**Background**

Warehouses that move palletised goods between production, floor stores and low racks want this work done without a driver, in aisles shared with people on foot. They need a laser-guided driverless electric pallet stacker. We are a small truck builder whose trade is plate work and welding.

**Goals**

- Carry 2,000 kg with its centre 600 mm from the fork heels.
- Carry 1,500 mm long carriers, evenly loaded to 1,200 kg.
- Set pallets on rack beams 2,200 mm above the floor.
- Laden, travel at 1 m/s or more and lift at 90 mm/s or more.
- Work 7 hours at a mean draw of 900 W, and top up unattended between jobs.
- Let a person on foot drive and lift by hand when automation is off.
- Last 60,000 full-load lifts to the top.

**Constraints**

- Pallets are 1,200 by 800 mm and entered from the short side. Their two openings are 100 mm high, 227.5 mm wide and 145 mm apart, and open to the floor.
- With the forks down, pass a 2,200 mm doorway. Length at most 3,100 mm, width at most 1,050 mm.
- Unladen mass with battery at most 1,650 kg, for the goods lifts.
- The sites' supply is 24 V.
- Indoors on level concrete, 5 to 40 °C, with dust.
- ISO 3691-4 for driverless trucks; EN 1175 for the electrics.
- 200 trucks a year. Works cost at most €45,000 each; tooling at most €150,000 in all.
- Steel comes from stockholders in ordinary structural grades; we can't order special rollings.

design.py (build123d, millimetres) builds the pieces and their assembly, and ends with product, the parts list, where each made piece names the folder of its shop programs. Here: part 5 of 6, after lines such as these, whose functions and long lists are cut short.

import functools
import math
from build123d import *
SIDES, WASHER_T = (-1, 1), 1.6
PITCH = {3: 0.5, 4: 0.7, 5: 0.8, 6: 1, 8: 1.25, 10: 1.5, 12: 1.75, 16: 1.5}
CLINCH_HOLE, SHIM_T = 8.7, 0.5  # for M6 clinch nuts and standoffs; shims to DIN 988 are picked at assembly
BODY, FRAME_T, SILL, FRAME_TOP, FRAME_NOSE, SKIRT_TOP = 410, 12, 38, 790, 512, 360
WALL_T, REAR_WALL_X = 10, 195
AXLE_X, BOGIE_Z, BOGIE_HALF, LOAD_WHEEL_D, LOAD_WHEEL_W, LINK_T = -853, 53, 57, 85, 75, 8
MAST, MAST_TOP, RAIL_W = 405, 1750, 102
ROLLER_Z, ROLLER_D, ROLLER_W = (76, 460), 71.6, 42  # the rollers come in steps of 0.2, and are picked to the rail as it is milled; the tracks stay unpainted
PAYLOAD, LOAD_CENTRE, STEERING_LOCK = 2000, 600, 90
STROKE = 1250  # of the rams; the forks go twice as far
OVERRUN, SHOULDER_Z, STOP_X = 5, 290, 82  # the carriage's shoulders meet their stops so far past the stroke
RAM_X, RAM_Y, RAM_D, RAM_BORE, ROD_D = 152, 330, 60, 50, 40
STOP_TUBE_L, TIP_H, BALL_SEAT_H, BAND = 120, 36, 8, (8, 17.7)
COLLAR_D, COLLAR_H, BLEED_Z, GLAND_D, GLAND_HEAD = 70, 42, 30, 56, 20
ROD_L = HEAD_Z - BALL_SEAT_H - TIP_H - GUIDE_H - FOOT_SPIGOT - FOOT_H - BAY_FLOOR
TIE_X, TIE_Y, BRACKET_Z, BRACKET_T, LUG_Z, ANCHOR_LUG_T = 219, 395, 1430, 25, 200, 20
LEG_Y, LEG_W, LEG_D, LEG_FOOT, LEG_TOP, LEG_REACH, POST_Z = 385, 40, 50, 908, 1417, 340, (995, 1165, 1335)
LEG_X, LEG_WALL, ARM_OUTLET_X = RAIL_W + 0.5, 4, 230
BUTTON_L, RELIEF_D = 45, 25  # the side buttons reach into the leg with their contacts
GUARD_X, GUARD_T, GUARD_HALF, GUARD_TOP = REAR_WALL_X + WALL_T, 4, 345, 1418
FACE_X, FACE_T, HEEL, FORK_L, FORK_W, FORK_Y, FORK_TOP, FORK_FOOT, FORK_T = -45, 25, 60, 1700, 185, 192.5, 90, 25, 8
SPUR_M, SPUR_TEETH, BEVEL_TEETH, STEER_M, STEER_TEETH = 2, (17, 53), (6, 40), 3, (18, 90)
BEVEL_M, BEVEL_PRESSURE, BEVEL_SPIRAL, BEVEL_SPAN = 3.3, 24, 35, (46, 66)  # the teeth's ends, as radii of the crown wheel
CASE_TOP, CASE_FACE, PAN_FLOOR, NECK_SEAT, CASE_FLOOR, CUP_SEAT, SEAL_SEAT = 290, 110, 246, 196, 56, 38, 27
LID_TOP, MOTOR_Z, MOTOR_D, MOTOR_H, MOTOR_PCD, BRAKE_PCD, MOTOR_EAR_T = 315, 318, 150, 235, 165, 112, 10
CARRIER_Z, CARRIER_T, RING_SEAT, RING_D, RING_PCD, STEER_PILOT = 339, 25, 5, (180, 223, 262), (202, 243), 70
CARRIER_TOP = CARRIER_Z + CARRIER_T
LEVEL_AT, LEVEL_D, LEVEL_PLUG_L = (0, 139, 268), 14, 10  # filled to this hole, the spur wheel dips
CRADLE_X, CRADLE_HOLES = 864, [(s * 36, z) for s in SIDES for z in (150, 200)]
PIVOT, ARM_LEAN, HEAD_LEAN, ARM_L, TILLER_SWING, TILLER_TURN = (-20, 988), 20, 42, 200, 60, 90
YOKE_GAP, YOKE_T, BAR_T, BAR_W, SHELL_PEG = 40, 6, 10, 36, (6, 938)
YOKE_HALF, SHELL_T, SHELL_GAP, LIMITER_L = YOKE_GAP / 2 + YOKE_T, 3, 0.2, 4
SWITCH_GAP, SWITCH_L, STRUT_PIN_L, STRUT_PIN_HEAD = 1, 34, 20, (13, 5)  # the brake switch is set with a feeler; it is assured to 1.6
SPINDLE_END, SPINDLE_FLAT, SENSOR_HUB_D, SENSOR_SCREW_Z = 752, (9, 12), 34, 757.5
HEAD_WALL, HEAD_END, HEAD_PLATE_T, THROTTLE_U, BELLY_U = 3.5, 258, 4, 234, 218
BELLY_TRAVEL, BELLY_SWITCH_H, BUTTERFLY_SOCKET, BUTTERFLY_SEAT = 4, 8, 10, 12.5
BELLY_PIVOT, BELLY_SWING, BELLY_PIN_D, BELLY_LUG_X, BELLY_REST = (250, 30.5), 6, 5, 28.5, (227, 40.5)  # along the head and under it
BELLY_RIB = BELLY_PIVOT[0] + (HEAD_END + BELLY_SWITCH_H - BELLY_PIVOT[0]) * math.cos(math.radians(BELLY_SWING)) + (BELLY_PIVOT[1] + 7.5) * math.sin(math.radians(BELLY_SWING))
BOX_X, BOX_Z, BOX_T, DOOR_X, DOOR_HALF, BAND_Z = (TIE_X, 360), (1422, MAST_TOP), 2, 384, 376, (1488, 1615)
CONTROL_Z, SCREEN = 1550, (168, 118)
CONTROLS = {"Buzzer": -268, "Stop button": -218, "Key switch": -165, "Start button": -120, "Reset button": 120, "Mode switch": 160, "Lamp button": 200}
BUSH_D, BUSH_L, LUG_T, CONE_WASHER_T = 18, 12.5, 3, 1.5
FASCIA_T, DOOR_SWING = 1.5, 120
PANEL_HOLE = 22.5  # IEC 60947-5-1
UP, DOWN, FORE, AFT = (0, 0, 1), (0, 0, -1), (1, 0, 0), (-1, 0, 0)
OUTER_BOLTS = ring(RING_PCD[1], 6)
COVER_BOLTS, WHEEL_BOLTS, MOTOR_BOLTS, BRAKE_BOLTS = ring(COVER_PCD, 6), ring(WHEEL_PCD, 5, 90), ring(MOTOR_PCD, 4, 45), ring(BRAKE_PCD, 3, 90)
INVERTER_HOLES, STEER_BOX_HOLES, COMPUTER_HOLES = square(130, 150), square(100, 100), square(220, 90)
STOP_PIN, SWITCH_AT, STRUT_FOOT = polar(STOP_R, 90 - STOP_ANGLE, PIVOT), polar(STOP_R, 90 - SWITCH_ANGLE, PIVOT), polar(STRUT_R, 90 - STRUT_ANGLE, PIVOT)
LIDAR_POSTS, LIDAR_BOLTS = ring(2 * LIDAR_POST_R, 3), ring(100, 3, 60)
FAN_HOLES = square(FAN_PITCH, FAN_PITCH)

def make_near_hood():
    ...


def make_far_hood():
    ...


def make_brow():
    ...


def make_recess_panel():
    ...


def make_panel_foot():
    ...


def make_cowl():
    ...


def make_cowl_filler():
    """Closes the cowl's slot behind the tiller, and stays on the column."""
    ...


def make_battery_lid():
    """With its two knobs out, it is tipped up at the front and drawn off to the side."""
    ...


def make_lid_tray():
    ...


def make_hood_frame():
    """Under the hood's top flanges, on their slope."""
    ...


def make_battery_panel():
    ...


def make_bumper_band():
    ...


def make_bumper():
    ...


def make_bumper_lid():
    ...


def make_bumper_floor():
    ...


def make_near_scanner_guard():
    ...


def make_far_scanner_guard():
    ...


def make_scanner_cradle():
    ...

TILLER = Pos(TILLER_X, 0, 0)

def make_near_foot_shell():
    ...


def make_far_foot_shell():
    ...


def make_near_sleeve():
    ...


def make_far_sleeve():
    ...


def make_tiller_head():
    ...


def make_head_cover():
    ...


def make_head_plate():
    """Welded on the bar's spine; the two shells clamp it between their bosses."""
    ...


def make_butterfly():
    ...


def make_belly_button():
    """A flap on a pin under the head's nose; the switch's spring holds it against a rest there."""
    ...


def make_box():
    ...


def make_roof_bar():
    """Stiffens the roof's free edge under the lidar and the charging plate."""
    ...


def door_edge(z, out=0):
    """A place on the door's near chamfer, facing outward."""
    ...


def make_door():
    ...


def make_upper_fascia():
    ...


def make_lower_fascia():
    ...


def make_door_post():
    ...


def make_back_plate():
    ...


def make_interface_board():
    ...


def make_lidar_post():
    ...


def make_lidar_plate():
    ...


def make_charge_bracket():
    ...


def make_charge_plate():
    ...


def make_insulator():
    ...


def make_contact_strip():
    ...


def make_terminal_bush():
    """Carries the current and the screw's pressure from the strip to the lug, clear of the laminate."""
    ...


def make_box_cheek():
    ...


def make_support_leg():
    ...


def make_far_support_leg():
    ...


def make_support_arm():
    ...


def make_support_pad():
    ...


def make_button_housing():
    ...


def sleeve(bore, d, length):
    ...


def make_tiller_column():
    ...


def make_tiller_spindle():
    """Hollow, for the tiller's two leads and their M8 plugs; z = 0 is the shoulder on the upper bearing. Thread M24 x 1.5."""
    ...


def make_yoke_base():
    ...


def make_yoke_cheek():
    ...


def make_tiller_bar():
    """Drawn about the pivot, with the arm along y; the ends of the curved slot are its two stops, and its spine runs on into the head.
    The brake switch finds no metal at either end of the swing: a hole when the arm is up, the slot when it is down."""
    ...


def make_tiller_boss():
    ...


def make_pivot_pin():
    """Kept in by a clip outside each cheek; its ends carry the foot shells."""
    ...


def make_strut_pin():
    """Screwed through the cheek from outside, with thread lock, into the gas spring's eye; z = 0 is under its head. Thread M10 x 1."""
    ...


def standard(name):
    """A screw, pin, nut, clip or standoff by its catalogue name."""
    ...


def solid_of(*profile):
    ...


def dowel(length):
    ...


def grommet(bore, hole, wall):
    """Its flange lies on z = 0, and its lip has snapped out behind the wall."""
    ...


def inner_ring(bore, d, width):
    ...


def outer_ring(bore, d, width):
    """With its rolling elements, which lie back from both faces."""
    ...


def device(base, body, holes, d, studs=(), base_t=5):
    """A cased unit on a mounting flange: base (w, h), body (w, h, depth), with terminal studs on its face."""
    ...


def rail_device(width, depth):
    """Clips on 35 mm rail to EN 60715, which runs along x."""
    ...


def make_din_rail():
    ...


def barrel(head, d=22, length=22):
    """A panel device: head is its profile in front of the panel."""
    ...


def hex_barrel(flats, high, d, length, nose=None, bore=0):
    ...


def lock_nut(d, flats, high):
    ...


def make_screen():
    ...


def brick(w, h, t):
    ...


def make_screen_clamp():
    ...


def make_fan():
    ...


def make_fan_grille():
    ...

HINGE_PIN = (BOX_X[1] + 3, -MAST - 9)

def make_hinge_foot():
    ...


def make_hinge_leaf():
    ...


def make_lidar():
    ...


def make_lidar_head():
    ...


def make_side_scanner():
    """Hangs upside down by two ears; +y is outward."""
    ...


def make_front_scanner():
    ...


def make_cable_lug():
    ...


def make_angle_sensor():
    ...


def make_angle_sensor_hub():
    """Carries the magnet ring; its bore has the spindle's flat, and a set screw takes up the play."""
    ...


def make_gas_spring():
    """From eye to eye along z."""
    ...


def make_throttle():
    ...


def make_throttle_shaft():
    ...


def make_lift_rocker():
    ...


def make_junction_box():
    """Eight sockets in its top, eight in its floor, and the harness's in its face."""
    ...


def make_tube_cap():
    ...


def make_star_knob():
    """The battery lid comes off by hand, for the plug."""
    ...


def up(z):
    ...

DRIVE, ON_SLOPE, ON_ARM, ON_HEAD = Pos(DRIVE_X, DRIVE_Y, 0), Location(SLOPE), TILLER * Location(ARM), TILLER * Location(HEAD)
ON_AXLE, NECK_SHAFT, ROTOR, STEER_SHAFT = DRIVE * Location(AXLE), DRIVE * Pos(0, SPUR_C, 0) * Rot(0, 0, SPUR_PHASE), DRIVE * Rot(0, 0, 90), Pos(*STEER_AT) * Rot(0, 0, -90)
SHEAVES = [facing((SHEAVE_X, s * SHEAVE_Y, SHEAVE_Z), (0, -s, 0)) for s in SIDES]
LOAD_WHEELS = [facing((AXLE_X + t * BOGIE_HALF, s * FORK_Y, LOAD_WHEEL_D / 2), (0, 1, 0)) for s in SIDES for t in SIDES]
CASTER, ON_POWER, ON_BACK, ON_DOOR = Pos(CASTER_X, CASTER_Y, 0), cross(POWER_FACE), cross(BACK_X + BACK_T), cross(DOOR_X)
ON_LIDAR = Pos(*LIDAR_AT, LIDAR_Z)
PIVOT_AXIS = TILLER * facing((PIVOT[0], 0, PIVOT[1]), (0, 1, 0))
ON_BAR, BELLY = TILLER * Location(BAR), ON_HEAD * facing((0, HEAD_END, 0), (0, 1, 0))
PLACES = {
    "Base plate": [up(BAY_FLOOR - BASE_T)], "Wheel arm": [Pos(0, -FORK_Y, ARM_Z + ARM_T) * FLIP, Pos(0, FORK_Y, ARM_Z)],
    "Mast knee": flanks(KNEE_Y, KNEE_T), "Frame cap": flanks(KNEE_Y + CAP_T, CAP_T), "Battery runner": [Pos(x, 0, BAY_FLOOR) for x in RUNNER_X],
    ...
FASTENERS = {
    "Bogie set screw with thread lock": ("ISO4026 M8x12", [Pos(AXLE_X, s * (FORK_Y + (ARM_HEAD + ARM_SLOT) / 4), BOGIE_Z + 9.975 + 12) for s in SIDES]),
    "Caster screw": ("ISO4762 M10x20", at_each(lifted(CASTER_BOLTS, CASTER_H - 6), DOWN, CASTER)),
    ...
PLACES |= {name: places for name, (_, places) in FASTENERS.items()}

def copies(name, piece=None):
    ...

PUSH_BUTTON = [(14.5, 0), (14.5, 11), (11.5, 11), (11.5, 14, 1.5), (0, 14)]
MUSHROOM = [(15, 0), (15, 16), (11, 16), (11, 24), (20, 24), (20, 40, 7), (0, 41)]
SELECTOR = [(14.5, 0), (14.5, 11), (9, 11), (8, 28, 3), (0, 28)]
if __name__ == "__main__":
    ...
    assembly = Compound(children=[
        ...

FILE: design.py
        *copies("Junction box", make_junction_box()),  # Junction box
        *copies("Bumper", make_bumper()),  # Bumper
        *copies("Bumper band", make_bumper_band()),  # Bumper band
        *copies("Bumper lid", make_bumper_lid()),  # Bumper lid
        *copies("Bumper floor", make_bumper_floor()),  # Bumper floor
        *copies("Scanner cradle", make_scanner_cradle()),  # Scanner cradle
        *copies("Near scanner guard", make_near_scanner_guard()),  # Near scanner guard
        *copies("Far scanner guard", make_far_scanner_guard()),  # Far scanner guard
        *copies("Side scanner", make_side_scanner()),  # Side scanner
        *copies("Side scanner window", solid_of((0, 0), (20, 0, 3), (24, 40), (0, 40))),  # Side scanner window
        *copies("Service socket", hex_barrel(20, 5, 16, 12, (16, 10))),  # Service socket
        *copies("Safety scanner", make_front_scanner()),  # Safety scanner
        *copies("Safety scanner window", solid_of((0, 80), (36, 80, 5), (45, 124), (0, 124))),  # Safety scanner window
        *copies("Near hood", make_near_hood()),  # Near hood
        *copies("Far hood", make_far_hood()),  # Far hood
        *copies("Brow", make_brow()),  # Brow
        *copies("Recess panel", make_recess_panel()),  # Recess panel
        *copies("Panel foot", make_panel_foot()),  # Panel foot
        *copies("Hood frame", make_hood_frame()),  # Hood frame
        *copies("Cowl", make_cowl()),  # Cowl
        *copies("Cowl filler", make_cowl_filler()),  # Cowl filler
        *copies("Battery lid", make_battery_lid()),  # Battery lid
        *copies("Lid tray", make_lid_tray()),  # Lid tray
        *copies("Battery panel", make_battery_panel()),  # Battery panel
        *copies("Tiller column", make_tiller_column()),  # Tiller column
        *copies("Tiller spindle", make_tiller_spindle()),  # Tiller spindle
        *copies("Spindle nut", solid_of((12, 0), (16, 0), (19, 2), (19, 9), (12, 9))),  # Spindle nut
        *copies("Turn stop", dowel(36)),  # Turn stop
        *copies("Turn pin", dowel(32)),  # Turn pin
        *copies("Drag plunger", solid_of((0, 0), (2, 0), (2, 3), (5, 3), (5, 38), (0, 38))),  # Drag plunger
        *copies("Column bearing", outer_ring(25, 52, 15)),  # Column bearing
        *copies("Column race", inner_ring(25, 52, 15)),  # Column race
        *copies("Angle sensor", make_angle_sensor()),  # Angle sensor
        *copies("Angle sensor hub", make_angle_sensor_hub()),  # Angle sensor hub
        *copies("Yoke base", make_yoke_base()),  # Yoke base
        *copies("Yoke cheek", make_yoke_cheek()),  # Yoke cheek
        *copies("Tiller bar", make_tiller_bar()),  # Tiller bar
        *copies("Tiller boss", make_tiller_boss()),  # Tiller boss
        *copies("Pivot bush", sleeve(16, 20, 15)),  # Pivot bush
        *copies("Pivot shim", sleeve(16.1, 22, SHIM_T)),  # Pivot shim
        *copies("Pivot pin", make_pivot_pin()),  # Pivot pin
        *copies("Strut pin", make_strut_pin()),  # Strut pin
        *copies("Swing stop", dowel(50)),  # Swing stop
        *copies("Brake switch", solid_of((0, 0), (4, 0), (4, SWITCH_L), (0, SWITCH_L))),  # Brake switch
        *copies("Switch nut", lock_nut(8, 13, 4)),  # Switch nut
        *copies("Gas spring", make_gas_spring()),  # Gas spring
        *copies("Near foot shell", make_near_foot_shell()),  # Near foot shell
        *copies("Far foot shell", make_far_foot_shell()),  # Far foot shell
        *copies("Near sleeve", make_near_sleeve()),  # Near sleeve
        *copies("Far sleeve", make_far_sleeve()),  # Far sleeve
        *copies("Head plate", make_head_plate()),  # Head plate
        *copies("Tiller head", make_tiller_head()),  # Tiller head
        *copies("Head cover", make_head_cover()),  # Head cover
        *copies("Throttle", make_throttle()),  # Throttle
        *copies("Throttle shaft", make_throttle_shaft()),  # Throttle shaft
        *copies("Butterfly", make_butterfly()),  # Butterfly
        *copies("Belly switch", solid_of((4.2, -10), (6, -10), (6, 0), (7.5, 0), (7.5, BELLY_SWITCH_H), (4.2, BELLY_SWITCH_H))),  # Belly switch
        *copies("Belly nut", lock_nut(12, 14, 3)),  # Belly nut
        *copies("Belly plunger", solid_of((0, -4), (4, -4), (4, BELLY_RIB - HEAD_END, 1.5), (0, BELLY_RIB - HEAD_END))),  # Belly plunger
        *copies("Belly button", make_belly_button()),  # Belly button
        *copies("Lift rocker", make_lift_rocker()),  # Lift rocker
        *copies("Rocker nut", lock_nut(16, 19, 3)),  # Rocker nut
        *copies("Horn button", barrel([(8.5, 0), (8.5, 3), (6, 3), (6, 6, 1.5), (0, 6)], 12, 18)),  # Horn button
        *copies("Horn nut", lock_nut(12, 14, 3)),  # Horn nut
        *copies("Support leg", make_support_leg()),  # Support leg
        *copies("Far support leg", make_far_support_leg()),  # Far support leg
        *copies("Tube cap", make_tube_cap()),  # Tube cap
        *copies("Support arm", make_support_arm()),  # Support arm
        *copies("Support pad", make_support_pad()),  # Support pad
        *copies("Box cheek", make_box_cheek()),  # Box cheek
        *copies("Button housing", make_button_housing()),  # Button housing
        *copies("Side stop button", barrel(MUSHROOM, length=BUTTON_L)),  # Side stop button
        *copies("Side reset button", barrel(PUSH_BUTTON, length=BUTTON_L)),  # Side reset button
        *copies("Side call button", barrel(PUSH_BUTTON, length=BUTTON_L)),  # Side call button
        *copies("Side button nut", lock_nut(22, 27, 5)),  # Side button nut
        *copies("Box", make_box()),  # Box
        *copies("Roof bar", make_roof_bar()),  # Roof bar
        *copies("Door post", make_door_post()),  # Door post
        *copies("Door", make_door()),  # Door
        *copies("Upper fascia", make_upper_fascia()),  # Upper fascia
        *copies("Lower fascia", make_lower_fascia()),  # Lower fascia
        *copies("Hinge foot", make_hinge_foot()),  # Hinge foot
        *copies("Hinge leaf", make_hinge_leaf()),  # Hinge leaf
        *copies("Buzzer", barrel([(17, 0), (17, 4, 2), (0, 4)])),  # Buzzer
        *copies("Stop button", barrel(MUSHROOM)),  # Stop button
        *copies("Key switch", barrel(SELECTOR)),  # Key switch
        *copies("Start button", barrel(PUSH_BUTTON)),  # Start button
        *copies("Reset button", barrel(PUSH_BUTTON)),  # Reset button
        *copies("Mode switch", barrel(SELECTOR)),  # Mode switch
        *copies("Lamp button", barrel(PUSH_BUTTON)),  # Lamp button
        *copies("Stop collar", sleeve(PANEL_HOLE, 60, 1.5)),  # Stop collar
        *copies("Door nut", lock_nut(22, 27, 5)),  # Door nut
        *copies("Touchscreen", make_screen()),  # Touchscreen
        *copies("Screen glass", brick(SCREEN[0] - 16, SCREEN[1] - 16, 1)),  # Screen glass
        *copies("Screen clamp", make_screen_clamp()),  # Screen clamp
        *copies("Side lamp", barrel([(28, 0), (28, 8), (25, 8), (25, 20, 8), (0, 22)])),  # Side lamp
        *copies("Beacon", barrel([(30, 0), (30, 30), (22, 36), (22, 58), (30, 62), (30, 112), (33, 112), (33, 124, 4), (0, 124)])),  # Beacon
        *copies("Antenna", barrel([(24, 0), (23, 26, 10), (0, 28)], length=10)),  # Antenna
        *copies("Box nut", lock_nut(22, 27, 5)),  # Box nut
        *copies("Fan", make_fan()),  # Fan
        *copies("Fan grille", make_fan_grille()),  # Fan grille
        *copies("Cable gland", hex_barrel(24, 6, 20, 10, (23, 20), 14)),  # Cable gland
        *copies("Gland nut", lock_nut(20, 24, 5)),  # Gland nut
        *copies("Back plate", make_back_plate()),  # Back plate
        *copies("DIN rail", make_din_rail()),  # DIN rail

        *copies("Safety controller", rail_device(110, 105)),  # Safety controller
        *copies("Network switch", rail_device(45, 85)),  # Network switch
        *copies("Radio", rail_device(40, 95)),  # Radio
        *copies("Converter", rail_device(60, 100)),  # Converter
        *copies("Key relay", rail_device(23, 85)),  # Key relay
        *copies("Fuse terminals", rail_device(110, 62)),  # Fuse terminals
        *copies("Harness terminals", rail_device(76, 62)),  # Harness terminals
        *copies("Navigation computer", device((236, 110), (200, 110, 62), COMPUTER_HOLES, 4, base_t=4.5)),  # Navigation computer
        *copies("Interface board", make_interface_board()),  # Interface board
        *copies("Lidar post", make_lidar_post()),  # Lidar post
        *copies("Lidar plate", make_lidar_plate()),  # Lidar plate
        *copies("Lidar", make_lidar()),  # Lidar
        *copies("Lidar head", make_lidar_head()),  # Lidar head
        *copies("Charge bracket", make_charge_bracket()),  # Charge bracket
        *copies("Charge plate", make_charge_plate()),  # Charge plate
        *copies("Insulator", make_insulator()),  # Insulator
        *copies("Contact strip", make_contact_strip()),  # Contact strip
        *copies("Terminal bush", make_terminal_bush()),  # Terminal bush
        *copies("Terminal washer", sleeve(6.4, 14, CONE_WASHER_T)),  # Terminal washer
        *copies("Cable lug", make_cable_lug()),  # Cable lug
        *copies("Terminal nut", standard("ISO4032 M6")),  # Terminal nut
        *copies("Grommet", grommet(6, 14, LEG_WALL)),  # Grommet
        *copies("Leg grommet", grommet(16, 22, LEG_WALL)),  # Leg grommet
        *copies("Guard grommet", grommet(6, 14, GUARD_T)),  # Guard grommet
        *copies("Guard harness grommet", grommet(30, 36, GUARD_T)),  # Guard harness grommet
        *copies("Hose grommet", grommet(27, 30, WALL_T)),  # Hose grommet
        *copies("Harness grommet", grommet(37, 40, WALL_T)),  # Harness grommet
        *copies("Carrier grommet", grommet(37, 40, CARRIER_T)),  # Carrier grommet
        *copies("Rail washer", sleeve(4.3, 9, 0.8)),  # Rail washer
        *copies("Guard washer", sleeve(6.4, 18, WASHER_T)),  # Guard washer
        *copies("Hood washer", sleeve(6.4, 18, WASHER_T)),  # Hood washer
        *copies("Cowl washer", sleeve(6.4, 18, WASHER_T)),  # Cowl washer
        *copies("Lid washer", sleeve(6.4, 18, WASHER_T)),  # Lid washer
        *copies("Shell limiter", sleeve(6.4, 8, LIMITER_L)),  # Shell limiter
        *copies("Strut bush", sleeve(6.4, 8, 15)),  # Strut bush
        *copies("Sleeve limiter", sleeve(6.4, 8, LIMITER_L)),  # Sleeve limiter
        *copies("Bogie set screw with thread lock"),  # Bogie set screw with thread lock
        *copies("Caster screw"),  # Caster screw
        *copies("Keeper screw with thread lock"),  # Keeper screw with thread lock
        *copies("Shaft bolt with thread lock"),  # Shaft bolt with thread lock
        *copies("Cover screw"),  # Cover screw
        *copies("Oil plug"),  # Oil plug
        *copies("Wheel bolt"),  # Wheel bolt
        *copies("Pinion screw with thread lock"),  # Pinion screw with thread lock
        *copies("Motor screw with thread lock"),  # Motor screw with thread lock
        *copies("Brake screw"),  # Brake screw
        *copies("Case dowel"),  # Case dowel
        *copies("Inner ring screw"),  # Inner ring screw
        *copies("Dog screw"),  # Dog screw
        *copies("Outer ring screw"),  # Outer ring screw
        *copies("Steering end screw with thread lock"),  # Steering end screw with thread lock
        *copies("Steering motor screw"),  # Steering motor screw
        *copies("Pump screw"),  # Pump screw
        *copies("Guide screw with thread lock"),  # Guide screw with thread lock
        *copies("Ram foot screw"),  # Ram foot screw
        *copies("Rod screw"),  # Rod screw
        *copies("Chain keeper"),  # Chain keeper
        *copies("Pin keeper screw with thread lock"),  # Pin keeper screw with thread lock
        *copies("Runner screw"),  # Runner screw
        *copies("Guard screw"),  # Guard screw
        *copies("Encoder screw"),  # Encoder screw
        *copies("Plug screw"),  # Plug screw
        *copies("Battery lock screw"),  # Battery lock screw
        *copies("Device screw"),  # Device screw
        *copies("Power plate screw"),  # Power plate screw
        *copies("Side scanner screw"),  # Side scanner screw
        *copies("Safety scanner screw"),  # Safety scanner screw
        *copies("Bumper screw"),  # Bumper screw
        *copies("Panel foot screw"),  # Panel foot screw
        *copies("Hood frame screw"),  # Hood frame screw
        *copies("Cowl standoff"),  # Cowl standoff
        *copies("Hood nut"),  # Hood nut
        *copies("Hood screw"),  # Hood screw
        *copies("Cowl screw"),  # Cowl screw
        *copies("Lid screw", make_star_knob()),  # Lid screw
        *copies("Column screw"),  # Column screw
        *copies("Filler screw"),  # Filler screw
        *copies("Sensor screw"),  # Sensor screw
        *copies("Yoke screw"),  # Yoke screw
        *copies("Sensor set screw with thread lock"),  # Sensor set screw with thread lock
        *copies("Pivot clip"),  # Pivot clip
        *copies("Strut screw with thread lock"),  # Strut screw with thread lock
        *copies("Shell screw"),  # Shell screw
        *copies("Sleeve screw"),  # Sleeve screw
        *copies("Head screw"),  # Head screw
        *copies("Grip screw"),  # Grip screw
        *copies("Butterfly screw"),  # Butterfly screw
        *copies("Belly pin"),  # Belly pin
        *copies("Throttle screw"),  # Throttle screw
        *copies("Leg screw"),  # Leg screw
        *copies("Housing screw"),  # Housing screw
        *copies("Cheek screw"),  # Cheek screw
        *copies("Box screw"),  # Box screw
        *copies("Fan screw"),  # Fan screw
        *copies("Hinge foot screw"),  # Hinge foot screw
        *copies("Hinge leaf screw"),  # Hinge leaf screw
        *copies("Clamp screw"),  # Clamp screw
        *copies("Door screw"),  # Door screw
        *copies("Door post screw"),  # Door post screw
        *copies("Rail screw"),  # Rail screw
        *copies("Computer screw"),  # Computer screw
        *copies("Board standoff"),  # Board standoff
        *copies("Board screw"),  # Board screw
        *copies("Post screw"),  # Post screw
        *copies("Lidar screw"),  # Lidar screw
        *copies("Roof screw"),  # Roof screw
        *copies("Bracket nut"),  # Bracket nut
        *copies("Strip screw"),  # Strip screw
        *copies("Insulator screw"),  # Insulator screw
        *copies("Terminal screw"),  # Terminal screw
    ])

    # ------------------------------------------------------------ pieces

    GREY, DARK, YELLOW, BLACK = "#74767b paint", "#46484c plastic", "#f2a900 plastic", "black plastic"
    MADE = [
        ("structural steel S355", GREY, "Base plate, Wheel arm, Rear bulkhead, Front bulkhead, Near frame, Far frame, Lid bar, Drive carrier, Steering stop, Carrier web, Carrier gusset, "
         "Bumper lug, Tiller deck, Outer rail flange, Outer rail web, Mast knee, Mast tie, Ram bracket, Support post, Carriage plate, Carriage cheek, Anchor lug, Wire tab, Fork, Fork spar, Fork nose"),
        ("structural steel S355", "#38393c paint", "Inner rail flange, Inner rail web, Lower web, Upper web, Mast head, Head gusset, Sheave cheek, Carriage stop, Roller stub"), ("structural steel S355", "#1f2022 paint", "Ram foot, Ram tube, Ram collar"),
        ("structural steel S355", "steel", "Stop tube"), ("acetal (POM)", "white plastic", "Battery runner"), ("rubber CR", "#46484c rubber", "Frame cap"),
        ("structural steel S355", "zinc steel", "Bogie link, Yoke base, Yoke cheek, Tiller bar, Tiller boss, Head plate"),
        ("mild steel S235", GREY, "Caster hanger, Bumper, Bumper band, Bumper lid, Bumper floor, Scanner cradle, Near scanner guard, Far scanner guard, Support leg, Far support leg, Support arm, Box cheek, "
         "Roof bar, Charge bracket, Charge plate"),
        ("mild steel S235", "zinc steel", "Hood frame, Back plate, Caster shim"),
        ("steel DC01", GREY, "Box, Door"), ("steel DC01", "#46484c paint", "Cowl filler"), ("steel DC01", "#565a63 paint", "Battery panel"), ("steel DC01", "#f2a900 paint", "Upper fascia, Lower fascia, Recess panel, Panel foot"),
        ("steel C45", "blackened steel", "Sheave, Sheave pin, Load axle, Bogie pin, Pivot pin, Strut pin, Tiller spindle, Outer spacer, Inner spacer, Bearing keeper, Rod tip"),
        ("alloy steel 42CrMo4", "steel", "Wheel shaft, Steering gear"), ("case-hardening steel 16MnCr5", "steel", "Motor pinion, Spur wheel, Steering pinion"),
        ("hardened shaft steel", "chrome", "Ram rod"), ("phosphor bronze", "bronze", "Rod guide, Side pad"), ("copper", "copper", "Contact strip, Terminal bush"),
        ("cast iron", "#38393c paint", "Gear case, Case cover"), ("ductile iron", "blackened steel", "Ram gland"),
        ("aluminium 6061-T6", "aluminium", "Tiller column, Lidar post, Door post, Lidar plate, Power plate"),
        ("ABS", YELLOW, "Near hood, Far hood, Brow, Battery lid"), ("ABS", DARK, "Cowl, Lid tray"),
        ("PA6-GF30", DARK, "Tiller head, Head cover"), ("PC-ABS", DARK, "Near foot shell, Far foot shell, Near sleeve, Far sleeve"),
        ("PC-ABS", "#1f9aa3 plastic", "Butterfly"), ("PC-ABS", "#e0402e plastic", "Belly button"), ("PC-ABS", "#74767b plastic", "Button housing"), ("PC", "clear", "Mast guard, Guard strip"), ("phenolic laminate", "#7fd0b4 plastic", "Insulator"),
        ("rubber CR", "black rubber", "Support pad"), ("FR4", "green plastic", "Interface board"),
    ]
    pieces = {name: {"folder": name.lower().replace(" ", "_"), "material": material, "finish": finish} for material, finish, names in MADE for name in names.split(", ")}
    pieces |= {name: {"bought": catalogue} for name, (catalogue, _) in FASTENERS.items()}

    def thread(male, d, pitch, start, end):
        return {"male": male, "d": d, "pitch": pitch, "from": list(start), "to": list(end)}

    def taps(d, points, z0, z1):
        return [thread(False, d, PITCH[d], (u, v, z0), (u, v, z1)) for u, v in points]

    def shank(d, pitch, length):
        return [thread(True, d, pitch, (0, 0, 0), (0, 0, -length))]

    def buy(what, finish, material, **parts):
        """parts: each piece of the unit (with _ for a space), and its grams or (grams, threads)."""
        for name, part in parts.items():
            grams, threads = part if isinstance(part, tuple) else (part, None)
            pieces[name.replace("_", " ")] = {"bought": what, "finish": finish, "material": material, "grams": grams} | ({"threads": threads} if threads else {})

    M22, M22_LONG, M22_NUT = shank(22, 1.5, 22), shank(22, 1.5, BUTTON_L), [thread(False, 22, 1.5, (0, 0, 0), (0, 0, 5))]
    buy("sealed double-row mast roller bearing 35 x 71.6 x 42, C 60 kN", "steel", "steel", Roller_race=250, Mast_roller=640)
    buy("shim ring DIN 988, 15 x 21 x 1", "steel", "steel", Pad_shim=1.3)
    buy("split rod guide ring 40 x 45 x 9.7, fabric and resin", "#8a6d3b plastic", "PTFE", Guide_band=4)
    buy("spherical washer with its conical seat, DIN 6319 C and D, 13 x 24 x 8", "blackened steel", "steel", Ball_seat=19)
    buy("sealed full-complement roller bearing SL04 5008, 40 x 68 x 38", "steel", "steel", Sheave_race=190, Sheave_bearing=350)
    buy("leaf chain anchor M16 x 1.5 for BL544 chain", "blackened steel", "steel", Chain_anchor=(190, [thread(True, 16, 1.5, (0, 0, 24), (0, 0, -42))]))
    buy("polyurethane rod seal 40 x 48 x 7", "blue plastic", "rubber", Rod_seal=5)
    buy("polyurethane wiper 40 x 48 x 5", "black rubber", "rubber", Rod_wiper=4)
    buy("hose-burst valve M16 x 1.5, 12 l/min", "zinc steel", "steel", Burst_valve=(90, shank(16, 1.5, 14)))
    buy("bonded seal 16.7 x 24 x 1.5", "zinc steel", "steel", Port_seal=2)
    buy("bonded seal 10.7 x 16 x 1.5", "zinc steel", "steel", Drain_seal=1)
    buy("taper-thread plug DIN 906, M8 x 1, with sealing coat", "zinc steel", "steel", Bleed_plug=(2, shank(8, 1, 6.5)))
    buy("taper-thread plug DIN 906, M14 x 1.5, with sealing coat", "zinc steel", "steel", Level_plug=(10, shank(LEVEL_D, 1.5, LEVEL_PLUG_L)))
    buy("gearbox breather M8 x 1, with sealing coat", "brass", "brass", Breather=(12, shank(8, 1, 8)))
    buy("wrapped bronze flanged bush 20 x 23 x 9.5", "bronze", "bronze", Bogie_bush=11)
    buy("photoelectric sensor M18, 24 V, with M12 plug", "steel", "brass", Load_sensor=(60, shank(18, 1, 45)))
    buy("absolute draw-wire encoder 3 m, CANopen, 24 V", "aluminium", "aluminium", Height_encoder=900)
    buy("polyurethane load roller 85 x 75 with two 6204-2RS bearings", "#b8862f plastic", "steel", Load_wheel=1300, Load_wheel_race=190)
    buy("spring-loaded swivel caster 140 x 54, polyurethane, 900 kg, 12 mm travel", "zinc steel", "steel", Caster_plate=2900, Caster_fork=1700, Caster_wheel=2600)
    buy("radial shaft seal 45 x 62 x 8 NBR", "black rubber", "rubber", Shaft_seal=22)
    buy("drive wheel 230 x 70, polyurethane cast on an iron centre, five holes on 80, 900 kg", "#2c2c2c paint", "cast iron", Wheel_hub=4200, Drive_tyre=1400)
    buy(f"spiral bevel gear pair 6:40, module {BEVEL_M}, case-hardened and lapped", "steel", "steel", Crown_wheel=1600, Bevel_pinion=(330, [thread(True, 16, 1.5, (0, 0, 277), (0, 0, 288))]))
    buy("parallel key DIN 6885 A 8 x 7 x 40", "steel", "steel", Crown_key=17)
    buy("parallel key DIN 6885 A 6 x 6 x 20", "steel", "steel", Gear_key=5)
    buy("parallel key DIN 6885 A 5 x 5 x 16", "steel", "steel", Motor_key=3)
    buy("taper roller bearing 30207", "steel", "steel", Wheel_cup=110, Wheel_cone=210)
    buy("taper roller bearing 30205", "steel", "steel", Cover_cup=60, Cover_cone=90)
    buy("taper roller bearing 30204", "steel", "steel", Neck_cup=48, Neck_cone=72)
    buy("shim ring DIN 988, 42 x 52 x 1", "steel", "steel", Cover_shim=6)
    buy("shim ring DIN 988, 30 x 42 x 0.5", "steel", "steel", Crown_shim=2.7)
    buy("shim ring DIN 988, 20 x 28 x 0.5", "steel", "steel", Pinion_shim=1.2)
    buy("shim ring DIN 988, 20 x 28 x 1.2", "steel", "steel", Bogie_shim=2.8)
    buy("all-metal self-locking thin nut M16 x 1.5", "zinc steel", "steel", Spur_nut=(19, [thread(False, 16, 1.5, (0, 0, 0), (0, 0, 8))]))
    buy("hardened spacer sleeve 10.5 x 16 x 25", "steel", "steel", Dog_sleeve=22)
    buy("shaft end washer 10.5 x 32 x 4", "steel", "steel", Shaft_washer=22)
    buy("shaft end washer 8.4 x 28 x 4", "steel", "steel", Steering_washer=18)
    buy("shaft end washer 6.4 x 28 x 4", "zinc steel", "steel", Pin_keeper=18)
    buy("spacer sleeve 6.4 x 14 x 3.5", "zinc steel", "steel", Pin_keeper_spacer=3.3)
    buy("shaft end washer 6.4 x 22 x 1.6", "steel", "steel", Pinion_washer=4)
    buy("three-phase traction motor 24 V 2.8 kW, 12 N m at 2200 rpm, with two-channel encoder", "aluminium", "aluminium",
        Traction_motor=(17000, taps(6, BRAKE_BOLTS, MOTOR_H, MOTOR_H - 14)), Traction_rotor=(7000, taps(6, [(0, 0)], 257.5, 271.5)))
    buy("spring-applied brake 16 N m, 24 V 25 W", "zinc steel", "steel", Brake=2700, Brake_disc=300)
    buy("sealed four-point ball slewing bearing 180 x 262 x 29", "steel", "steel", Slewing_inner_ring=2500, Slewing_outer_ring=(2850, taps(10, OUTER_BOLTS, 25, 0)))
    buy("steering motor 24 V 0.4 kW with 50:1 planetary gearbox and absolute encoder", "#2c2c2c paint", "aluminium",
        Steering_motor=5600, Steering_output=(380, taps(8, [(0, 0)], 291.5, 309.5)))
    buy("hydraulic power pack 24 V 3 kW, 7.6 l/min at 200 bar, with 4 l tank, check valve, 220 bar relief and proportional lowering valve", "#2c2c2c paint", "aluminium", Pump_pack=21000)
    buy("lead-acid traction battery 24 V 315 Ah, twelve 3 PzS 315 cells in a steel tray", "#3a3d44 paint", "steel", Battery=280000)
    buy("battery connector 320 A, EN 1175", "red plastic", "PA6", Battery_plug=900)
    buy("combination controller 24 V, CANopen: 250 A traction inverter, 200 A pump chopper, proportional valve driver, two-channel safe torque off", BLACK, "aluminium", Traction_inverter=2600)
    buy("sealed contactor 24 V 400 A, with mirror contact", BLACK, "PA6", Main_contactor=700)
    buy("steering controller 24 V 50 A, CANopen", BLACK, "aluminium", Steering_controller=800)
    buy("contactor 24 V 200 A", BLACK, "PA6", Contactor=650)
    buy("fuse 300 A in its holder", "white plastic", "PA6", Main_fuse=160)
    buy("fuse 175 A in its holder", "white plastic", "PA6", Pump_fuse=90)
    buy("fuse 125 A in its holder", "white plastic", "PA6", Charge_fuse=90)
    buy("fuse 50 A in its holder", "white plastic", "PA6", Steering_fuse=70)
    buy("fuse 16 A in its holder", "white plastic", "PA6", Control_fuse=70)
    buy("harness junction box, sixteen keyed M12 and M8 sockets and one 28-pole M27", BLACK, "PA6", Junction_box=950)
    buy("laser scanner 270 deg, 24 V 4 W", "#2a6fd0 plastic", "aluminium", Side_scanner=200, Side_scanner_window=50)
    buy("safety laser scanner 270 deg, 3 m field, 24 V 8 W", "#303134 paint", "aluminium",
        Safety_scanner=(1000, [thread(False, 5, 0.8, (0, y, z), (10, y, z)) for y, z in CRADLE_HOLES]), Safety_scanner_window=200)
    buy("M12 service socket with cap, M16 thread", BLACK, "brass", Service_socket=(25, shank(16, 1.5, 12)))
    buy("self-locking bearing nut M24 x 1.5", "steel", "steel", Spindle_nut=(40, [thread(False, 24, 1.5, (0, 0, 0), (0, 0, 9))]))
    buy("two-channel hollow-shaft magnetic angle encoder, 24 V, with D-bore 20", BLACK, "aluminium", Angle_sensor=85,
        Angle_sensor_hub=(40, [thread(False, 4, PITCH[4], (SENSOR_HUB_D / 2, 0, SENSOR_SCREW_Z), (SPINDLE_FLAT[0], 0, SENSOR_SCREW_Z))]))
    buy("hardened dowel pin ISO 8734, 10 m6 x 36", "steel", "steel", Turn_stop=22)
    buy("hardened dowel pin ISO 8734, 10 m6 x 32", "steel", "steel", Turn_pin=20)
    buy("hardened dowel pin ISO 8734, 10 m6 x 50", "steel", "steel", Swing_stop=31)
    buy("spring plunger M10 x 35, 100 N, with nylon nose and locking patch", "blackened steel", "steel", Drag_plunger=(15, [thread(True, 10, 1.5, (0, 0, 38), (0, 0, 3))]))
    buy("inductive switch M8 x 1, 2 mm range, 24 V", "steel", "brass", Brake_switch=(12, [thread(True, 8, 1, (0, 0, 0), (0, 0, SWITCH_L - 6))]))
    buy("lock nut M8 x 1", "steel", "brass", Switch_nut=(3, [thread(False, 8, 1, (0, 0, 0), (0, 0, 4))]))
    buy("shim ring DIN 988, 16 x 22 x 0.5", "steel", "steel", Pivot_shim=0.7)
    buy("sintered bronze bush 16 x 20 x 15", "bronze", "bronze", Pivot_bush=12)
    buy("gas spring 6/15, 400 N, 40 stroke, with eyes", "#2c2c2c paint", "steel", Gas_spring=90)
    buy("rotary throttle switch, spring centred, 24 V, CANopen, with inputs for the head's switches", BLACK, "PA6", Throttle=60,
        Throttle_shaft=(60, [thread(False, 3, 0.5, (s * 55, THROTTLE_U, 0), (s * 43, THROTTLE_U, 0)) for s in SIDES]))
    buy("plunger switch M12, spring return, 4 mm travel", "steel", "brass", Belly_switch=(14, shank(12, 1, 10)), Belly_plunger=6)
    buy("panel nut M12 x 1", "steel", "brass", **dict.fromkeys(("Belly_nut", "Horn_nut"), (1.2, [thread(False, 12, 1, (0, 0, 0), (0, 0, 3))])))
    buy("panel nut M16 x 1", "steel", "brass", Rocker_nut=(2.8, [thread(False, 16, 1, (0, 0, 0), (0, 0, 3))]))
    buy("proportional thumb rocker M16, spring centred, 24 V", BLACK, "PA6", Lift_rocker=(12, shank(16, 1, 16)))
    buy("push button M12, 24 V", BLACK, "PA6", Horn_button=(6, shank(12, 1, 18)))
    buy("ribbed end cap for box tube 50 x 40 x 4", BLACK, "HDPE", Tube_cap=12)
    buy("conical spring washer DIN 6796, 6.4 x 14 x 1.5", "blackened steel", "steel", Terminal_washer=1.4)
    buy("star knob 32 with stud M6 x 16", BLACK, "PA6", Lid_screw=(16, shank(6, 1, 16)))
    buy("emergency stop button 22 mm, two break contacts", "#d8281e plastic", "PA6", Stop_button=(60, M22), Side_stop_button=(60, M22_LONG))
    buy("emergency stop legend ring 60", "#e6d21e plastic", "PVC", Stop_collar=5)
    buy("push button 22 mm, yellow", "#d6cf3a plastic", "PA6", Side_reset_button=(25, M22_LONG), Reset_button=(25, M22))
    buy("push button 22 mm, blue", "#33477e plastic", "PA6", Side_call_button=(25, M22_LONG))
    buy("push button 22 mm, green", "#12906a plastic", "PA6", Start_button=(25, M22))
    buy("push button 22 mm, white", "white plastic", "PA6", Lamp_button=(25, M22))
    buy("key switch 22 mm", BLACK, "PA6", Key_switch=(45, M22))
    buy("selector switch 22 mm, two positively opening contacts of opposite sense and a signalling contact", BLACK, "PA6", Mode_switch=(45, M22))
    buy("buzzer 22 mm, 24 V", DARK, "PA6", Buzzer=(20, M22))
    buy("LED indicator lamp 56, 24 V 2 W", "#f0701a plastic", "PC", Side_lamp=(60, M22))
    buy("LED beacon, 24 V 5 W", "#f0601a plastic", "PC", Beacon=(180, M22))
    buy("outside Wi-Fi puck antenna with SMA connector", BLACK, "ABS", Antenna=(50, shank(22, 1.5, 10)))
    buy("lock nut M22 x 1.5", BLACK, "PA6", Side_button_nut=(3, M22_NUT), Door_nut=(3, M22_NUT), Box_nut=(3, M22_NUT))
    buy("cable gland M20 x 1.5", BLACK, "PA6", Cable_gland=(12, shank(20, 1.5, 10)))
    buy("lock nut M20 x 1.5", BLACK, "PA6", Gland_nut=(2, [thread(False, 20, 1.5, (0, 0, 0), (0, 0, 5))]))
    leaf_hole = door_edge(11)
    buy("lift-off corner hinge 44, opening 120 deg", BLACK, "zinc", Hinge_foot=(35, [thread(False, 5, 0.8, (BOX_X[1] - 12, -MAST, -11), (BOX_X[1] - 12, -MAST - 7.5, -11))]),
        Hinge_leaf=(35, [thread(False, 5, 0.8, leaf_hole.position, door_edge(11, 7.5).position)]))
    buy("touchscreen 7 inch, 24 V 8 W", "#dcdcdc plastic", "ABS", Touchscreen=(520, taps(4, [(s * (SCREEN[0] / 2 - 18), 0) for s in SIDES], -30, -20)), Screen_glass=45)
    buy("panel clamp for the touchscreen", "zinc steel", "steel", Screen_clamp=40)
    buy("fan 80 x 25, 24 V 2 W", BLACK, "PBT", Fan=(80, taps(4, FAN_HOLES, 0, 25)))
    buy("filter grille for an 80 fan", BLACK, "ABS", Fan_grille=25)
    buy("top-hat rail 35 x 7.5, EN 60715", "zinc steel", "steel", DIN_rail=190)
    buy("safety controller 24 V 6 W, with rail clip", "#e6d21e plastic", "PC", Safety_controller=520)
    buy("Ethernet switch, 8 ports, 24 V 4 W, with rail clip", "#8b8f96 paint", "aluminium", Network_switch=380)
    buy("Wi-Fi client 24 V 5 W, with rail clip and antenna socket", "#2a6fd0 paint", "aluminium", Radio=400)
    buy("isolated converter 24 V to 24 V, 240 W, with rail clip", "aluminium", "aluminium", Converter=760)
    buy("relay 24 V 16 A with 30 s off-delay, with rail clip", "#9a9da3 plastic", "PA6", Key_relay=130)
    buy("fused terminal block, 12 ways, with rail clip", "#9a9da3 plastic", "PA6", Fuse_terminals=300)
    buy("two-level terminal strip, 28 ways, with rail clip", "#9a9da3 plastic", "PA6", Harness_terminals=220)
    buy("fanless navigation computer 24 V 30 W", "#2c2c2c paint", "aluminium", Navigation_computer=1700)
    buy("navigation lidar 360 deg, 20 turns a second, with motor and encoder, 24 V 12 W", "aluminium", "aluminium", Lidar=(1900, taps(6, LIDAR_BOLTS, 0, 12)), Lidar_head=300)
    buy("large washer ISO 7093, 6.4 x 18 x 1.6", "zinc steel", "steel", Guard_washer=2.8)
    buy("washer ISO 7089, 4.3 x 9 x 0.8", "zinc steel", "steel", Rail_washer=0.3)
    buy("EPDM washer 6.4 x 18 x 1.6", "black rubber", "rubber", Hood_washer=0.4, Cowl_washer=0.4, Lid_washer=0.4)
    buy("spacer sleeve 6.4 x 8 x 15", "zinc steel", "steel", Strut_bush=2)
    buy("compression limiter 6.4 x 8 x 4", "zinc steel", "steel", Shell_limiter=0.6, Sleeve_limiter=0.6)
    buy("rubber grommet 6 x 14 for a 4 mm wall", "black rubber", "rubber", Grommet=1.5, Guard_grommet=1.5)
    buy("rubber grommet 30 x 36 for a 4 mm wall", "black rubber", "rubber", Guard_harness_grommet=4)
    buy("rubber grommet 16 x 22 for a 4 mm wall", "black rubber", "rubber", Leg_grommet=3)
    buy("rubber grommet 27 x 30 for a 10 mm wall", "black rubber", "rubber", Hose_grommet=3)
    buy("rubber grommet 37 x 40 for a 10 mm wall", "black rubber", "rubber", Harness_grommet=4)
    buy("rubber grommet 37 x 40 for a 25 mm wall", "black rubber", "rubber", Carrier_grommet=6)
    buy("cable lug 35 mm2 M6 with boot", BLACK, "copper", Cable_lug=30)
    pieces |= {"Anchor nut": {"bought": "ISO4032 M16x1.5"}, "Anchor lock nut": {"bought": "ISO4032 M16x1.5"}, "Terminal nut": {"bought": "ISO4032 M6"},
               "Gland O-ring": {"bought": "ORING 53x2.5"}, "Cover O-ring": {"bought": "ORING 142x2.5"},
               "Column bearing": {"bought": "BEARING 6205"}, "Column race": {"bought": "BEARING 6205"}}
    for name, finish in (("Side scanner window", BLACK), ("Safety scanner window", BLACK), ("Screen glass", "#6b6d72 plastic"), ("Caster wheel", "#b8862f plastic")):
        pieces[name]["finish"] = finish
    pieces["Drive tyre"] |= {"material": "polyurethane", "finish": "#2c2c2c plastic"}
    for name in ("Traction rotor", "Steering output", "Throttle shaft"):
        pieces[name] |= {"material": "steel", "finish": "steel"}
    pieces["Rod tip"]["threads"] = [thread(True, 12, PITCH[12], (0, 0, -4), (0, 0, -18)), *taps(12, [(0, 0)], TIP_H, TIP_H - 22)]
    pieces["Strut pin"]["threads"] = [thread(True, 10, 1, (0, 0, -1.5), (0, 0, -YOKE_T))]
    pieces["Yoke cheek"]["threads"] = [thread(False, d, 1, (*at, 0), (*at, YOKE_T)) for d, at in ((10, STRUT_FOOT), (8, SWITCH_AT))]
    pieces["Ram rod"]["threads"] = [*taps(12, [(0, 0)], 0, 24), *taps(12, [(0, 0)], ROD_L, ROD_L - 24)]
    pieces["Ram collar"]["threads"] = [thread(False, GLAND_D, 1.5, (0, 0, 0), (0, 0, COLLAR_H - 9))]
    pieces["Ram gland"]["threads"] = [thread(True, GLAND_D, 1.5, (0, 0, 0.5), (0, 0, COLLAR_H - 12))]

    # ------------------------------------------------------------ bodies, joins and joints

    def named(names):
        """Copies from a list such as "Fork, Gear key-2, Roller stub-1-4": all of a piece, one, or a run."""
        found = []
        for entry in names.split(", "):
            name, *run = (entry,) if entry in PLACES else entry.rsplit("-", 2 if entry.rsplit("-", 2)[0] in PLACES else 1)
            first, last = (int(run[0]), int(run[-1])) if run else (1, len(PLACES[name]))
            found += [f"{name}-{k}" for k in range(first, last + 1)]
        return found

    def place_of(copy):
        name, k = copy.rsplit("-", 1)
        return PLACES[name][int(k) - 1]

    def xyz(v):
        return [round(c, 4) for c in v]

    bodies = {
        "frame": named("Base plate"),
        "inner mast": named("Inner rail flange, Inner rail web, Lower web, Upper web, Mast head, Head gusset, Sheave cheek, Carriage stop, Chain keeper, Roller stub-1-4, Roller race-1-4, Side pad-1-4, Pad shim-1-4, "
                            "Sheave pin, Pin keeper spacer, Pin keeper, Pin keeper screw with thread lock, Sheave race, Ram rod, Rod tip, Stop tube, Ball seat, Rod guide, Guide screw with thread lock, Rod screw"),
        "carriage": named("Carriage plate, Carriage cheek, Anchor lug, Wire tab, Fork, Fork spar, Fork nose, Load sensor, Roller stub-5-8, Roller race-5-8, Side pad-5-8, Pad shim-5-8, "
                          "Chain anchor-3-4, Anchor nut-3-4, Anchor lock nut-3-4"),
        "drive head": named("Gear case, Case cover, Cover O-ring, Shaft seal, Wheel cup, Cover cup, Neck cup, Outer spacer, Bearing keeper, Traction motor, Brake, Steering gear, Slewing inner ring, "
                            "Keeper screw with thread lock, Cover screw, Oil plug, Motor screw with thread lock, Brake screw, Case dowel, Inner ring screw, Dog sleeve, Dog screw, Cover shim, Drain seal, Breather, Level plug"),
        "drive wheel": named("Wheel shaft, Wheel hub, Drive tyre, Crown wheel, Crown shim, Crown key, Wheel cone, Cover cone, Shaft washer, Shaft bolt with thread lock, Wheel bolt"),
        "bevel shaft": named("Bevel pinion, Pinion shim, Neck cone, Inner spacer, Spur wheel, Spur nut, Gear key-1"),
        "rotor": named("Traction rotor, Motor pinion, Motor key, Pinion washer, Pinion screw with thread lock, Brake disc, Gear key-3"),
        "steering shaft": named("Steering output, Steering pinion, Gear key-2, Steering washer, Steering end screw with thread lock"),
        "caster fork": named("Caster fork"), "caster wheel": named("Caster wheel"),
        "tiller yoke": named("Tiller spindle, Spindle nut, Column race, Yoke base, Yoke cheek, Pivot pin, Near foot shell, Far foot shell, Turn pin, Yoke screw, Swing stop, "
                             "Strut pin, Pivot clip, Shell limiter, Shell screw, Gas spring, Brake switch, Switch nut, Angle sensor hub, Sensor set screw with thread lock"),
        "tiller": named("Tiller bar, Tiller boss, Head plate, Pivot bush, Pivot shim, Near sleeve, Far sleeve, Tiller head, Head cover, Throttle, Belly switch, Belly nut, Lift rocker, Rocker nut, Horn button, Horn nut, "
                        "Strut bush, Strut screw with thread lock, Sleeve limiter, Sleeve screw, Head screw, Grip screw, Throttle screw"),
        "butterflies": named("Throttle shaft, Butterfly, Butterfly screw"), "belly button": named("Belly button, Belly pin"), "belly plunger": named("Belly plunger"), "lidar head": named("Lidar head"),
        "door": named("Door, Upper fascia, Lower fascia, Hinge leaf, Hinge leaf screw, Stop collar, Door nut, Touchscreen, Screen glass, Screen clamp, Clamp screw, " + ", ".join(CONTROLS)),
        "door screw": named("Door screw"),
        **{f"mast roller {k}": named(f"Mast roller-{k}") for k in range(1, 9)},
        **{f"sheave {k}": named(f"Sheave-{k}, Sheave bearing-{k}") for k in (1, 2)},
        **{f"bogie {k}": named(", ".join(f"{n}-{2 * k - 1}-{2 * k}" for n in ("Bogie link", "Bogie bush", "Bogie shim", "Load axle", "Load wheel race"))) for k in (1, 2)},
        **{f"load wheel {k}": named(f"Load wheel-{k}") for k in range(1, 5)},
    }

    def joined(how, *pairs):
        """Each pair is "these: those"; a shorter side is shared out evenly over the longer one."""
        out = []
        for pair in pairs:
            a, b = (named(names) for names in pair.split(": "))
            n = max(len(a), len(b))
            out += [[a[k * len(a) // n], b[k * len(b) // n], how] for k in range(n)]
        return out

    joins = [
        # MAG fillets; only the rails' own seams, and the ram tube's at its foot, go through the full thickness
        *joined("weld", "Wheel arm: Base plate", "Rear bulkhead, Front bulkhead, Near frame, Far frame, Outer rail flange-2-3: Base plate", "Wheel arm: Front bulkhead",
                "Outer rail flange: Outer rail web", "Near frame, Far frame: Outer rail flange-2-3", "Near frame, Far frame: Front bulkhead", "Outer rail flange-2-3: Mast tie", "Ram bracket: Mast tie", "Ram bracket: Outer rail flange-2-3",
                "Mast knee: Outer rail flange-2-3", "Mast knee: Base plate", "Mast knee: Rear bulkhead", "Mast knee: Front bulkhead",
                "Support post: Outer rail flange-2-3", "Drive carrier, Carrier web, Carrier gusset, Bumper lug, Tiller deck, Lid bar: Front bulkhead",
                "Carrier web, Carrier gusset, Caster hanger, Steering stop: Drive carrier", "Tiller deck: Carrier web",
                "Inner rail flange: Inner rail web", "Inner rail flange-2-3: Lower web", "Inner rail flange-2-3: Upper web", "Inner rail flange-2-3, Upper web: Mast head", "Sheave cheek, Head gusset, Carriage stop: Upper web", "Head gusset: Mast head", "Roller stub-1-4: Inner rail web",
                "Carriage cheek, Anchor lug, Wire tab, Fork, Fork spar: Carriage plate", "Anchor lug: Carriage cheek", "Roller stub-5-8: Carriage cheek",
                "Fork spar: Fork", "Fork nose: Fork", "Ram foot: Ram tube", "Ram collar: Ram tube",
                "Bumper band, Bumper lid, Bumper floor, Near scanner guard, Far scanner guard: Bumper", "Bumper floor: Bumper band", "Scanner cradle: Bumper lid", "Support arm: Support leg, Far support leg",
                "Yoke cheek: Yoke base", "Tiller boss, Head plate: Tiller bar"),
        # TIG, on sheet
        *joined("weld", "Panel foot: Recess panel", "Charge plate: Charge bracket", "Roof bar: Box"),
        *joined("press", "Roller race: Roller stub", "Sheave pin: Sheave cheek-2-3", "Sheave bearing: Sheave",
                "Load axle-1-2: Bogie link-1", "Load axle-3-4: Bogie link-3", "Side pad: Roller stub", "Chain keeper: Sheave cheek-1, Sheave cheek-4",
                "Bogie bush: Bogie link", "Wheel cup, Neck cup, Shaft seal, Case dowel: Gear case", "Cover cup: Case cover", "Wheel cone, Cover cone: Wheel shaft", "Neck cone: Bevel pinion",
                "Column bearing, Turn stop: Tiller column", "Column race, Turn pin: Tiller spindle", "Pivot bush: Tiller boss", "Swing stop: Yoke cheek",
                "Cowl standoff, Hood nut: Hood frame", "Bracket nut: Charge bracket", "Board standoff: Back plate", "Rod wiper: Ram gland",
                "Tube cap: Support arm", "Belly pin: Belly button"),
        *joined("press", "Brake disc: Traction rotor"),  # its hub is keyed and kept by a circlip, and the disc floats on the hub's splines
        *joined("glue", "Upper fascia, Lower fascia: Door"),  # acrylic bonding tape, drawn without its thickness
        *joined("glue", "Support pad: Support arm", "Frame cap: Mast knee", "Guard strip: Mast guard"),
        *joined("clamp", "Safety controller, Network switch, Radio, Converter, Key relay, Fuse terminals, Harness terminals: DIN rail"),
        *joined("rests", "Stop tube: Rod guide", "Battery: Battery runner", "Battery panel: Base plate", "Battery panel: Battery"),  # two lock screws keep the battery from sliding out
    ]

    def joint(name, on, moves, place, kind="hinge", axis=None, **more):
        """About or along the z of place, unless an axis is given."""
        return {"name": name, "type": kind, "on": on, "moves": moves, "at": xyz(place.position), "axis": xyz(axis or place.z_axis.direction), **more}

    ACROSS = (0, 1, 0)
    joints = [
        # The controller keeps to the range; the dog screws meet the steering stops OVERTRAVEL past it.
        joint("steering", "frame", "drive head", DRIVE * up(CARRIER_Z - 15), range=[-STEERING_LOCK, STEERING_LOCK]),
        joint("traction", "drive head", "drive wheel", ON_AXLE),
        joint("bevel shaft", "drive head", "bevel shaft", NECK_SHAFT * up(NECK_SEAT + 25)),
        joint("rotor", "drive head", "rotor", ROTOR * up(MOTOR_Z + MOTOR_H / 2)),
        joint("steering pinion", "frame", "steering shaft", STEER_SHAFT * up(CARRIER_TOP)),
        joint("mast lift", "frame", "inner mast", Pos(RAM_X, 0, BRACKET_Z), "slide", range=[0, STROKE]),
        joint("fork lift", "inner mast", "carriage", Pos(RAIL_W / 2, 0, sum(ROLLER_Z) / 2), "slide", range=[0, STROKE + OVERRUN]),
        *[joint(f"mast roller {k}", "inner mast" if k < 5 else "carriage", f"mast roller {k}", place * up(ROLLER_W / 2), axis=ACROSS) for k, place in enumerate(PLACES["Mast roller"], 1)],
        *[joint(f"sheave {k}", "inner mast", f"sheave {k}", place, axis=ACROSS) for k, place in enumerate(SHEAVES, 1)],
        *[joint(f"bogie {k}", "frame", f"bogie {k}", Pos(AXLE_X, s * FORK_Y, BOGIE_Z), axis=ACROSS, range=[-4, 4], holds_by="load") for k, s in enumerate(SIDES, 1)],  # it follows the floor
        *[joint(f"load wheel {k}", f"bogie {(k + 1) // 2}", f"load wheel {k}", place) for k, place in enumerate(LOAD_WHEELS, 1)],
        joint("caster swivel", "frame", "caster fork", CASTER * up(166)),
        joint("caster wheel", "caster fork", "caster wheel", PLACES["Caster wheel"][0]),
        joint("tiller swivel", "frame", "tiller yoke", TILLER * up(FRAME_TOP + 45), range=[-TILLER_TURN, TILLER_TURN], holds_by=["Drag plunger-1", "Tiller spindle-1"]),
        joint("tiller pivot", "tiller yoke", "tiller", PIVOT_AXIS, range=[0, TILLER_SWING]),
        # Throttle and belly button keep no setting: a spring inside each switch brings it back, and the throttle's stops are inside it too
        joint("throttle", "tiller", "butterflies", ON_HEAD * Pos(0, THROTTLE_U, 0), axis=ACROSS, range=[-25, 25], holds_by=["Throttle-1", "Throttle shaft-1"]),
        joint("belly button", "tiller", "belly button", ON_HEAD * Pos(0, *BELLY_PIVOT), axis=(0, -1, 0), range=[0, BELLY_SWING], holds_by="hand"),
        joint("belly switch", "tiller", "belly plunger", BELLY, "slide", range=[-BELLY_TRAVEL, 0]),
        joint("lidar", "frame", "lidar head", ON_LIDAR * up(90)),
        joint("door screw", "frame", "door screw", PLACES["Door screw"][0], "screw", pitch=PITCH[6], range=[0, 4320], comes_out=True),
        joint("door", "frame", "door", Pos(*HINGE_PIN, CONTROL_Z), axis=DOWN, range=[0, DOOR_SWING], after={"door screw": 4320}, holds_by="hand"),
    ]
    stops = [
        {"joint": "mast lift", "at": 0, "between": ["Rod guide-1", "Ram foot-1"]}, {"joint": "mast lift", "at": STROKE, "between": ["Stop tube-1", "Ram gland-1"]},
        {"joint": "fork lift", "at": STROKE + OVERRUN, "between": ["Carriage cheek-1", "Carriage stop-1"]},
        {"joint": "tiller swivel", "at": -TILLER_TURN, "between": ["Turn pin-1", "Turn stop-1"]}, {"joint": "tiller swivel", "at": TILLER_TURN, "between": ["Turn pin-1", "Turn stop-2"]},
        *[{"joint": "tiller pivot", "at": at, "between": ["Tiller bar-1", "Swing stop-1"]} for at in (0, TILLER_SWING)],
        {"joint": "belly button", "at": 0, "between": ["Belly button-1", "Tiller head-1"]}, {"joint": "belly button", "at": BELLY_SWING, "between": ["Belly button-1", "Belly switch-1"]},
        {"joint": "door", "at": DOOR_SWING, "between": ["Lower fascia-1", "Hinge foot-1"]},
    ]
    couples = [
        {"follows": "bevel shaft", "drive": "traction", "ratio": -BEVEL_TEETH[1] / BEVEL_TEETH[0], "between": ["Bevel pinion-1", "Crown wheel-1"]},
        {"follows": "rotor", "drive": "bevel shaft", "ratio": -SPUR_TEETH[1] / SPUR_TEETH[0], "between": ["Motor pinion-1", "Spur wheel-1"]},
        {"follows": "steering pinion", "drive": "steering", "ratio": -STEER_TEETH[1] / STEER_TEETH[0], "between": ["Steering pinion-1", "Steering gear-1"]},
        {"follows": "fork lift", "drive": "mast lift", "ratio": 1, "cable": True},
    ]

    drives = [
        {"joint": "traction", "by": ["Traction motor-1", "Traction rotor-1"], "rated": 220, "peak": 500, "speed": 598, "brake": True},  # 12 N m x 20.8, 1.2 m/s
        {"joint": "steering", "by": ["Steering motor-1", "Steering output-1"], "rated": 200, "peak": 400, "speed": 72},
        {"joint": "mast lift", "by": ["Ram tube-1", "Ram rod-1"], "rated": 50000, "peak": 55000, "speed": 50, "brake": True},  # two 40 rods at 200 and 220 bar; the check valve holds
        {"joint": "lidar", "by": ["Lidar-1", "Lidar head-1"], "rated": 0.02, "peak": 0.06, "speed": 7200},
    ]

    # ------------------------------------------------------------ order of assembly

    NEAR, FAR = (0, -1, 0), (0, 1, 0)

    def put(names, way=None, travel=60, **more):
        """One step; these copies come in side by side."""
        return [{"put": [names] if names[0] == "@" else named(names), **({"from": xyz(way), "travel": travel} if way else {}), **more}]

    def along(names, travel=40, sense=1):
        """Each copy comes in along its own axis; those of one piece that come the same way share a step."""
        steps = {}
        for copy in named(names):
            way = xyz(place_of(copy).z_axis.direction * sense)
            steps.setdefault((copy.rsplit("-", 1)[0], *way), {"put": [], "from": way, "travel": travel})["put"].append(copy)
        return list(steps.values())

    def group(name, *steps):
        return [{"group": name, "steps": sum(steps, [])}]

    def bearing(inner, outer, count, travel=40):
        """Both rings of each bearing, along its axis; against it, if travel is negative."""
        return [step for k in count for step in put(f"{inner}-{k}, {outer}-{k}", place_of(f"{inner}-{k}").z_axis.direction * math.copysign(1, travel), abs(travel))]

    def bogie(k):
        a, b = 2 * k - 1, 2 * k
        return (group(f"bogie {k}", put(f"Bogie link-{a}"), put(f"Load axle-{a}-{b}", FAR, 20), bearing("Load wheel race", "Load wheel", (a, b), 100), put(f"Bogie link-{b}", FAR, 20),
                      put(f"Bogie bush-{a}", NEAR, 20), put(f"Bogie bush-{b}", FAR, 20))
                + put(f"@bogie {k}", UP, 100) + put(f"Bogie shim-{a}-{b}", DOWN, 50) + along(f"Bogie pin-{k}", 160, 1))

    def ram(k):
        return (group(f"plunger {k}", put(f"Ram rod-{k}"), put(f"Rod guide-{k}", DOWN), put(f"Guide screw with thread lock-{k}", DOWN), put(f"Rod tip-{k}", UP, 30), put(f"Stop tube-{k}", UP, 1550))
                + group(f"gland {k}", put(f"Ram gland-{k}"), put(f"Guide band-{k}", in_place="opened"), put(f"Rod seal-{k}", UP, 30), put(f"Rod wiper-{k}", UP, 20), put(f"Gland O-ring-{k}", DOWN, 50))
                + group(f"ram {k}", put(f"Ram tube-{k}"), put(f"Ram foot-{k}", DOWN), put(f"Ram collar-{k}", UP), put(f"@plunger {k}", UP, 1520), put(f"@gland {k}", UP, 300), along(f"Bleed plug-{k}", 20))
                + put(f"@ram {k}", UP, 1700))

    def sheave(k):
        return (group(f"sheave {k}", put(f"Sheave-{k}"), bearing("Sheave race", "Sheave bearing", (k,), 50)) + put(f"@sheave {k}", AFT, 160) + along(f"Sheave pin-{k}, Chain keeper-{k}", 70)
                + along(f"Pin keeper spacer-{k}, Pin keeper-{k}, Pin keeper screw with thread lock-{k}"))

    def mast_rail(name, k):
        """Welded and milled before it joins its mast."""
        (front, back), label = ((1, 2), (4, 3))[k - 1], f"{name} {k}".lower()
        return group(label, put(f"{name} web-{k}"), put(f"{name} flange-{front}", AFT), put(f"{name} flange-{back}", FORE)) + put(f"@{label}", AFT)

    def station(k):
        return (group(f"station {k}", put(f"Button housing-{k}"), along(f"Side stop button-{k}, Side reset button-{k}, Side call button-{k}", 60),
                      along(f"Side button nut-{k}, Side button nut-{k + 2}, Side button nut-{k + 4}", 60))
                + group(f"support {k}", put(("Support leg", "Far support leg")[k - 1]), put(f"Support arm-{k}", FORE), put(f"Support pad-{k}", UP, 20), along(f"Leg grommet-{k}", LEG_REACH - LEG_X), along(f"Grommet-{k}, Tube cap-{k}", 20))
                + put(f"@support {k}", FORE, 70))

    chassis = [
        put("Base plate"), put("Wheel arm", DOWN), put("Front bulkhead", FORE), put("Rear bulkhead", UP), *[mast_rail("Outer rail", k) for k in (1, 2)], put("Mast knee-1", NEAR), put("Mast knee-2", FAR),
        put("Near frame", NEAR), put("Far frame", FAR),
        put("Mast tie", FORE), put("Ram bracket", DOWN), along("Support post"),
        group("carrier", put("Drive carrier"), put("Caster hanger", DOWN), put("Steering stop", UP), put("Carrier web", UP), put("Carrier gusset", UP)), put("@carrier", FORE, 120),
        put("Tiller deck", UP), put("Bumper lug", FORE), put("Lid bar", UP), put("Frame cap-1", NEAR), put("Frame cap-2", FAR), along("Battery runner, Runner screw"),
        put("Angle sensor, Angle sensor hub", DOWN, 200), along("Sensor screw", 200), along("Junction box, Device screw-25-26", 330), along("Hose grommet, Harness grommet, Carrier grommet", 25),
        bogie(1), bogie(2), along("Bogie set screw with thread lock"), put("Caster shim", DOWN), put("Caster plate, Caster fork, Caster wheel", DOWN), along("Caster screw"),
    ]
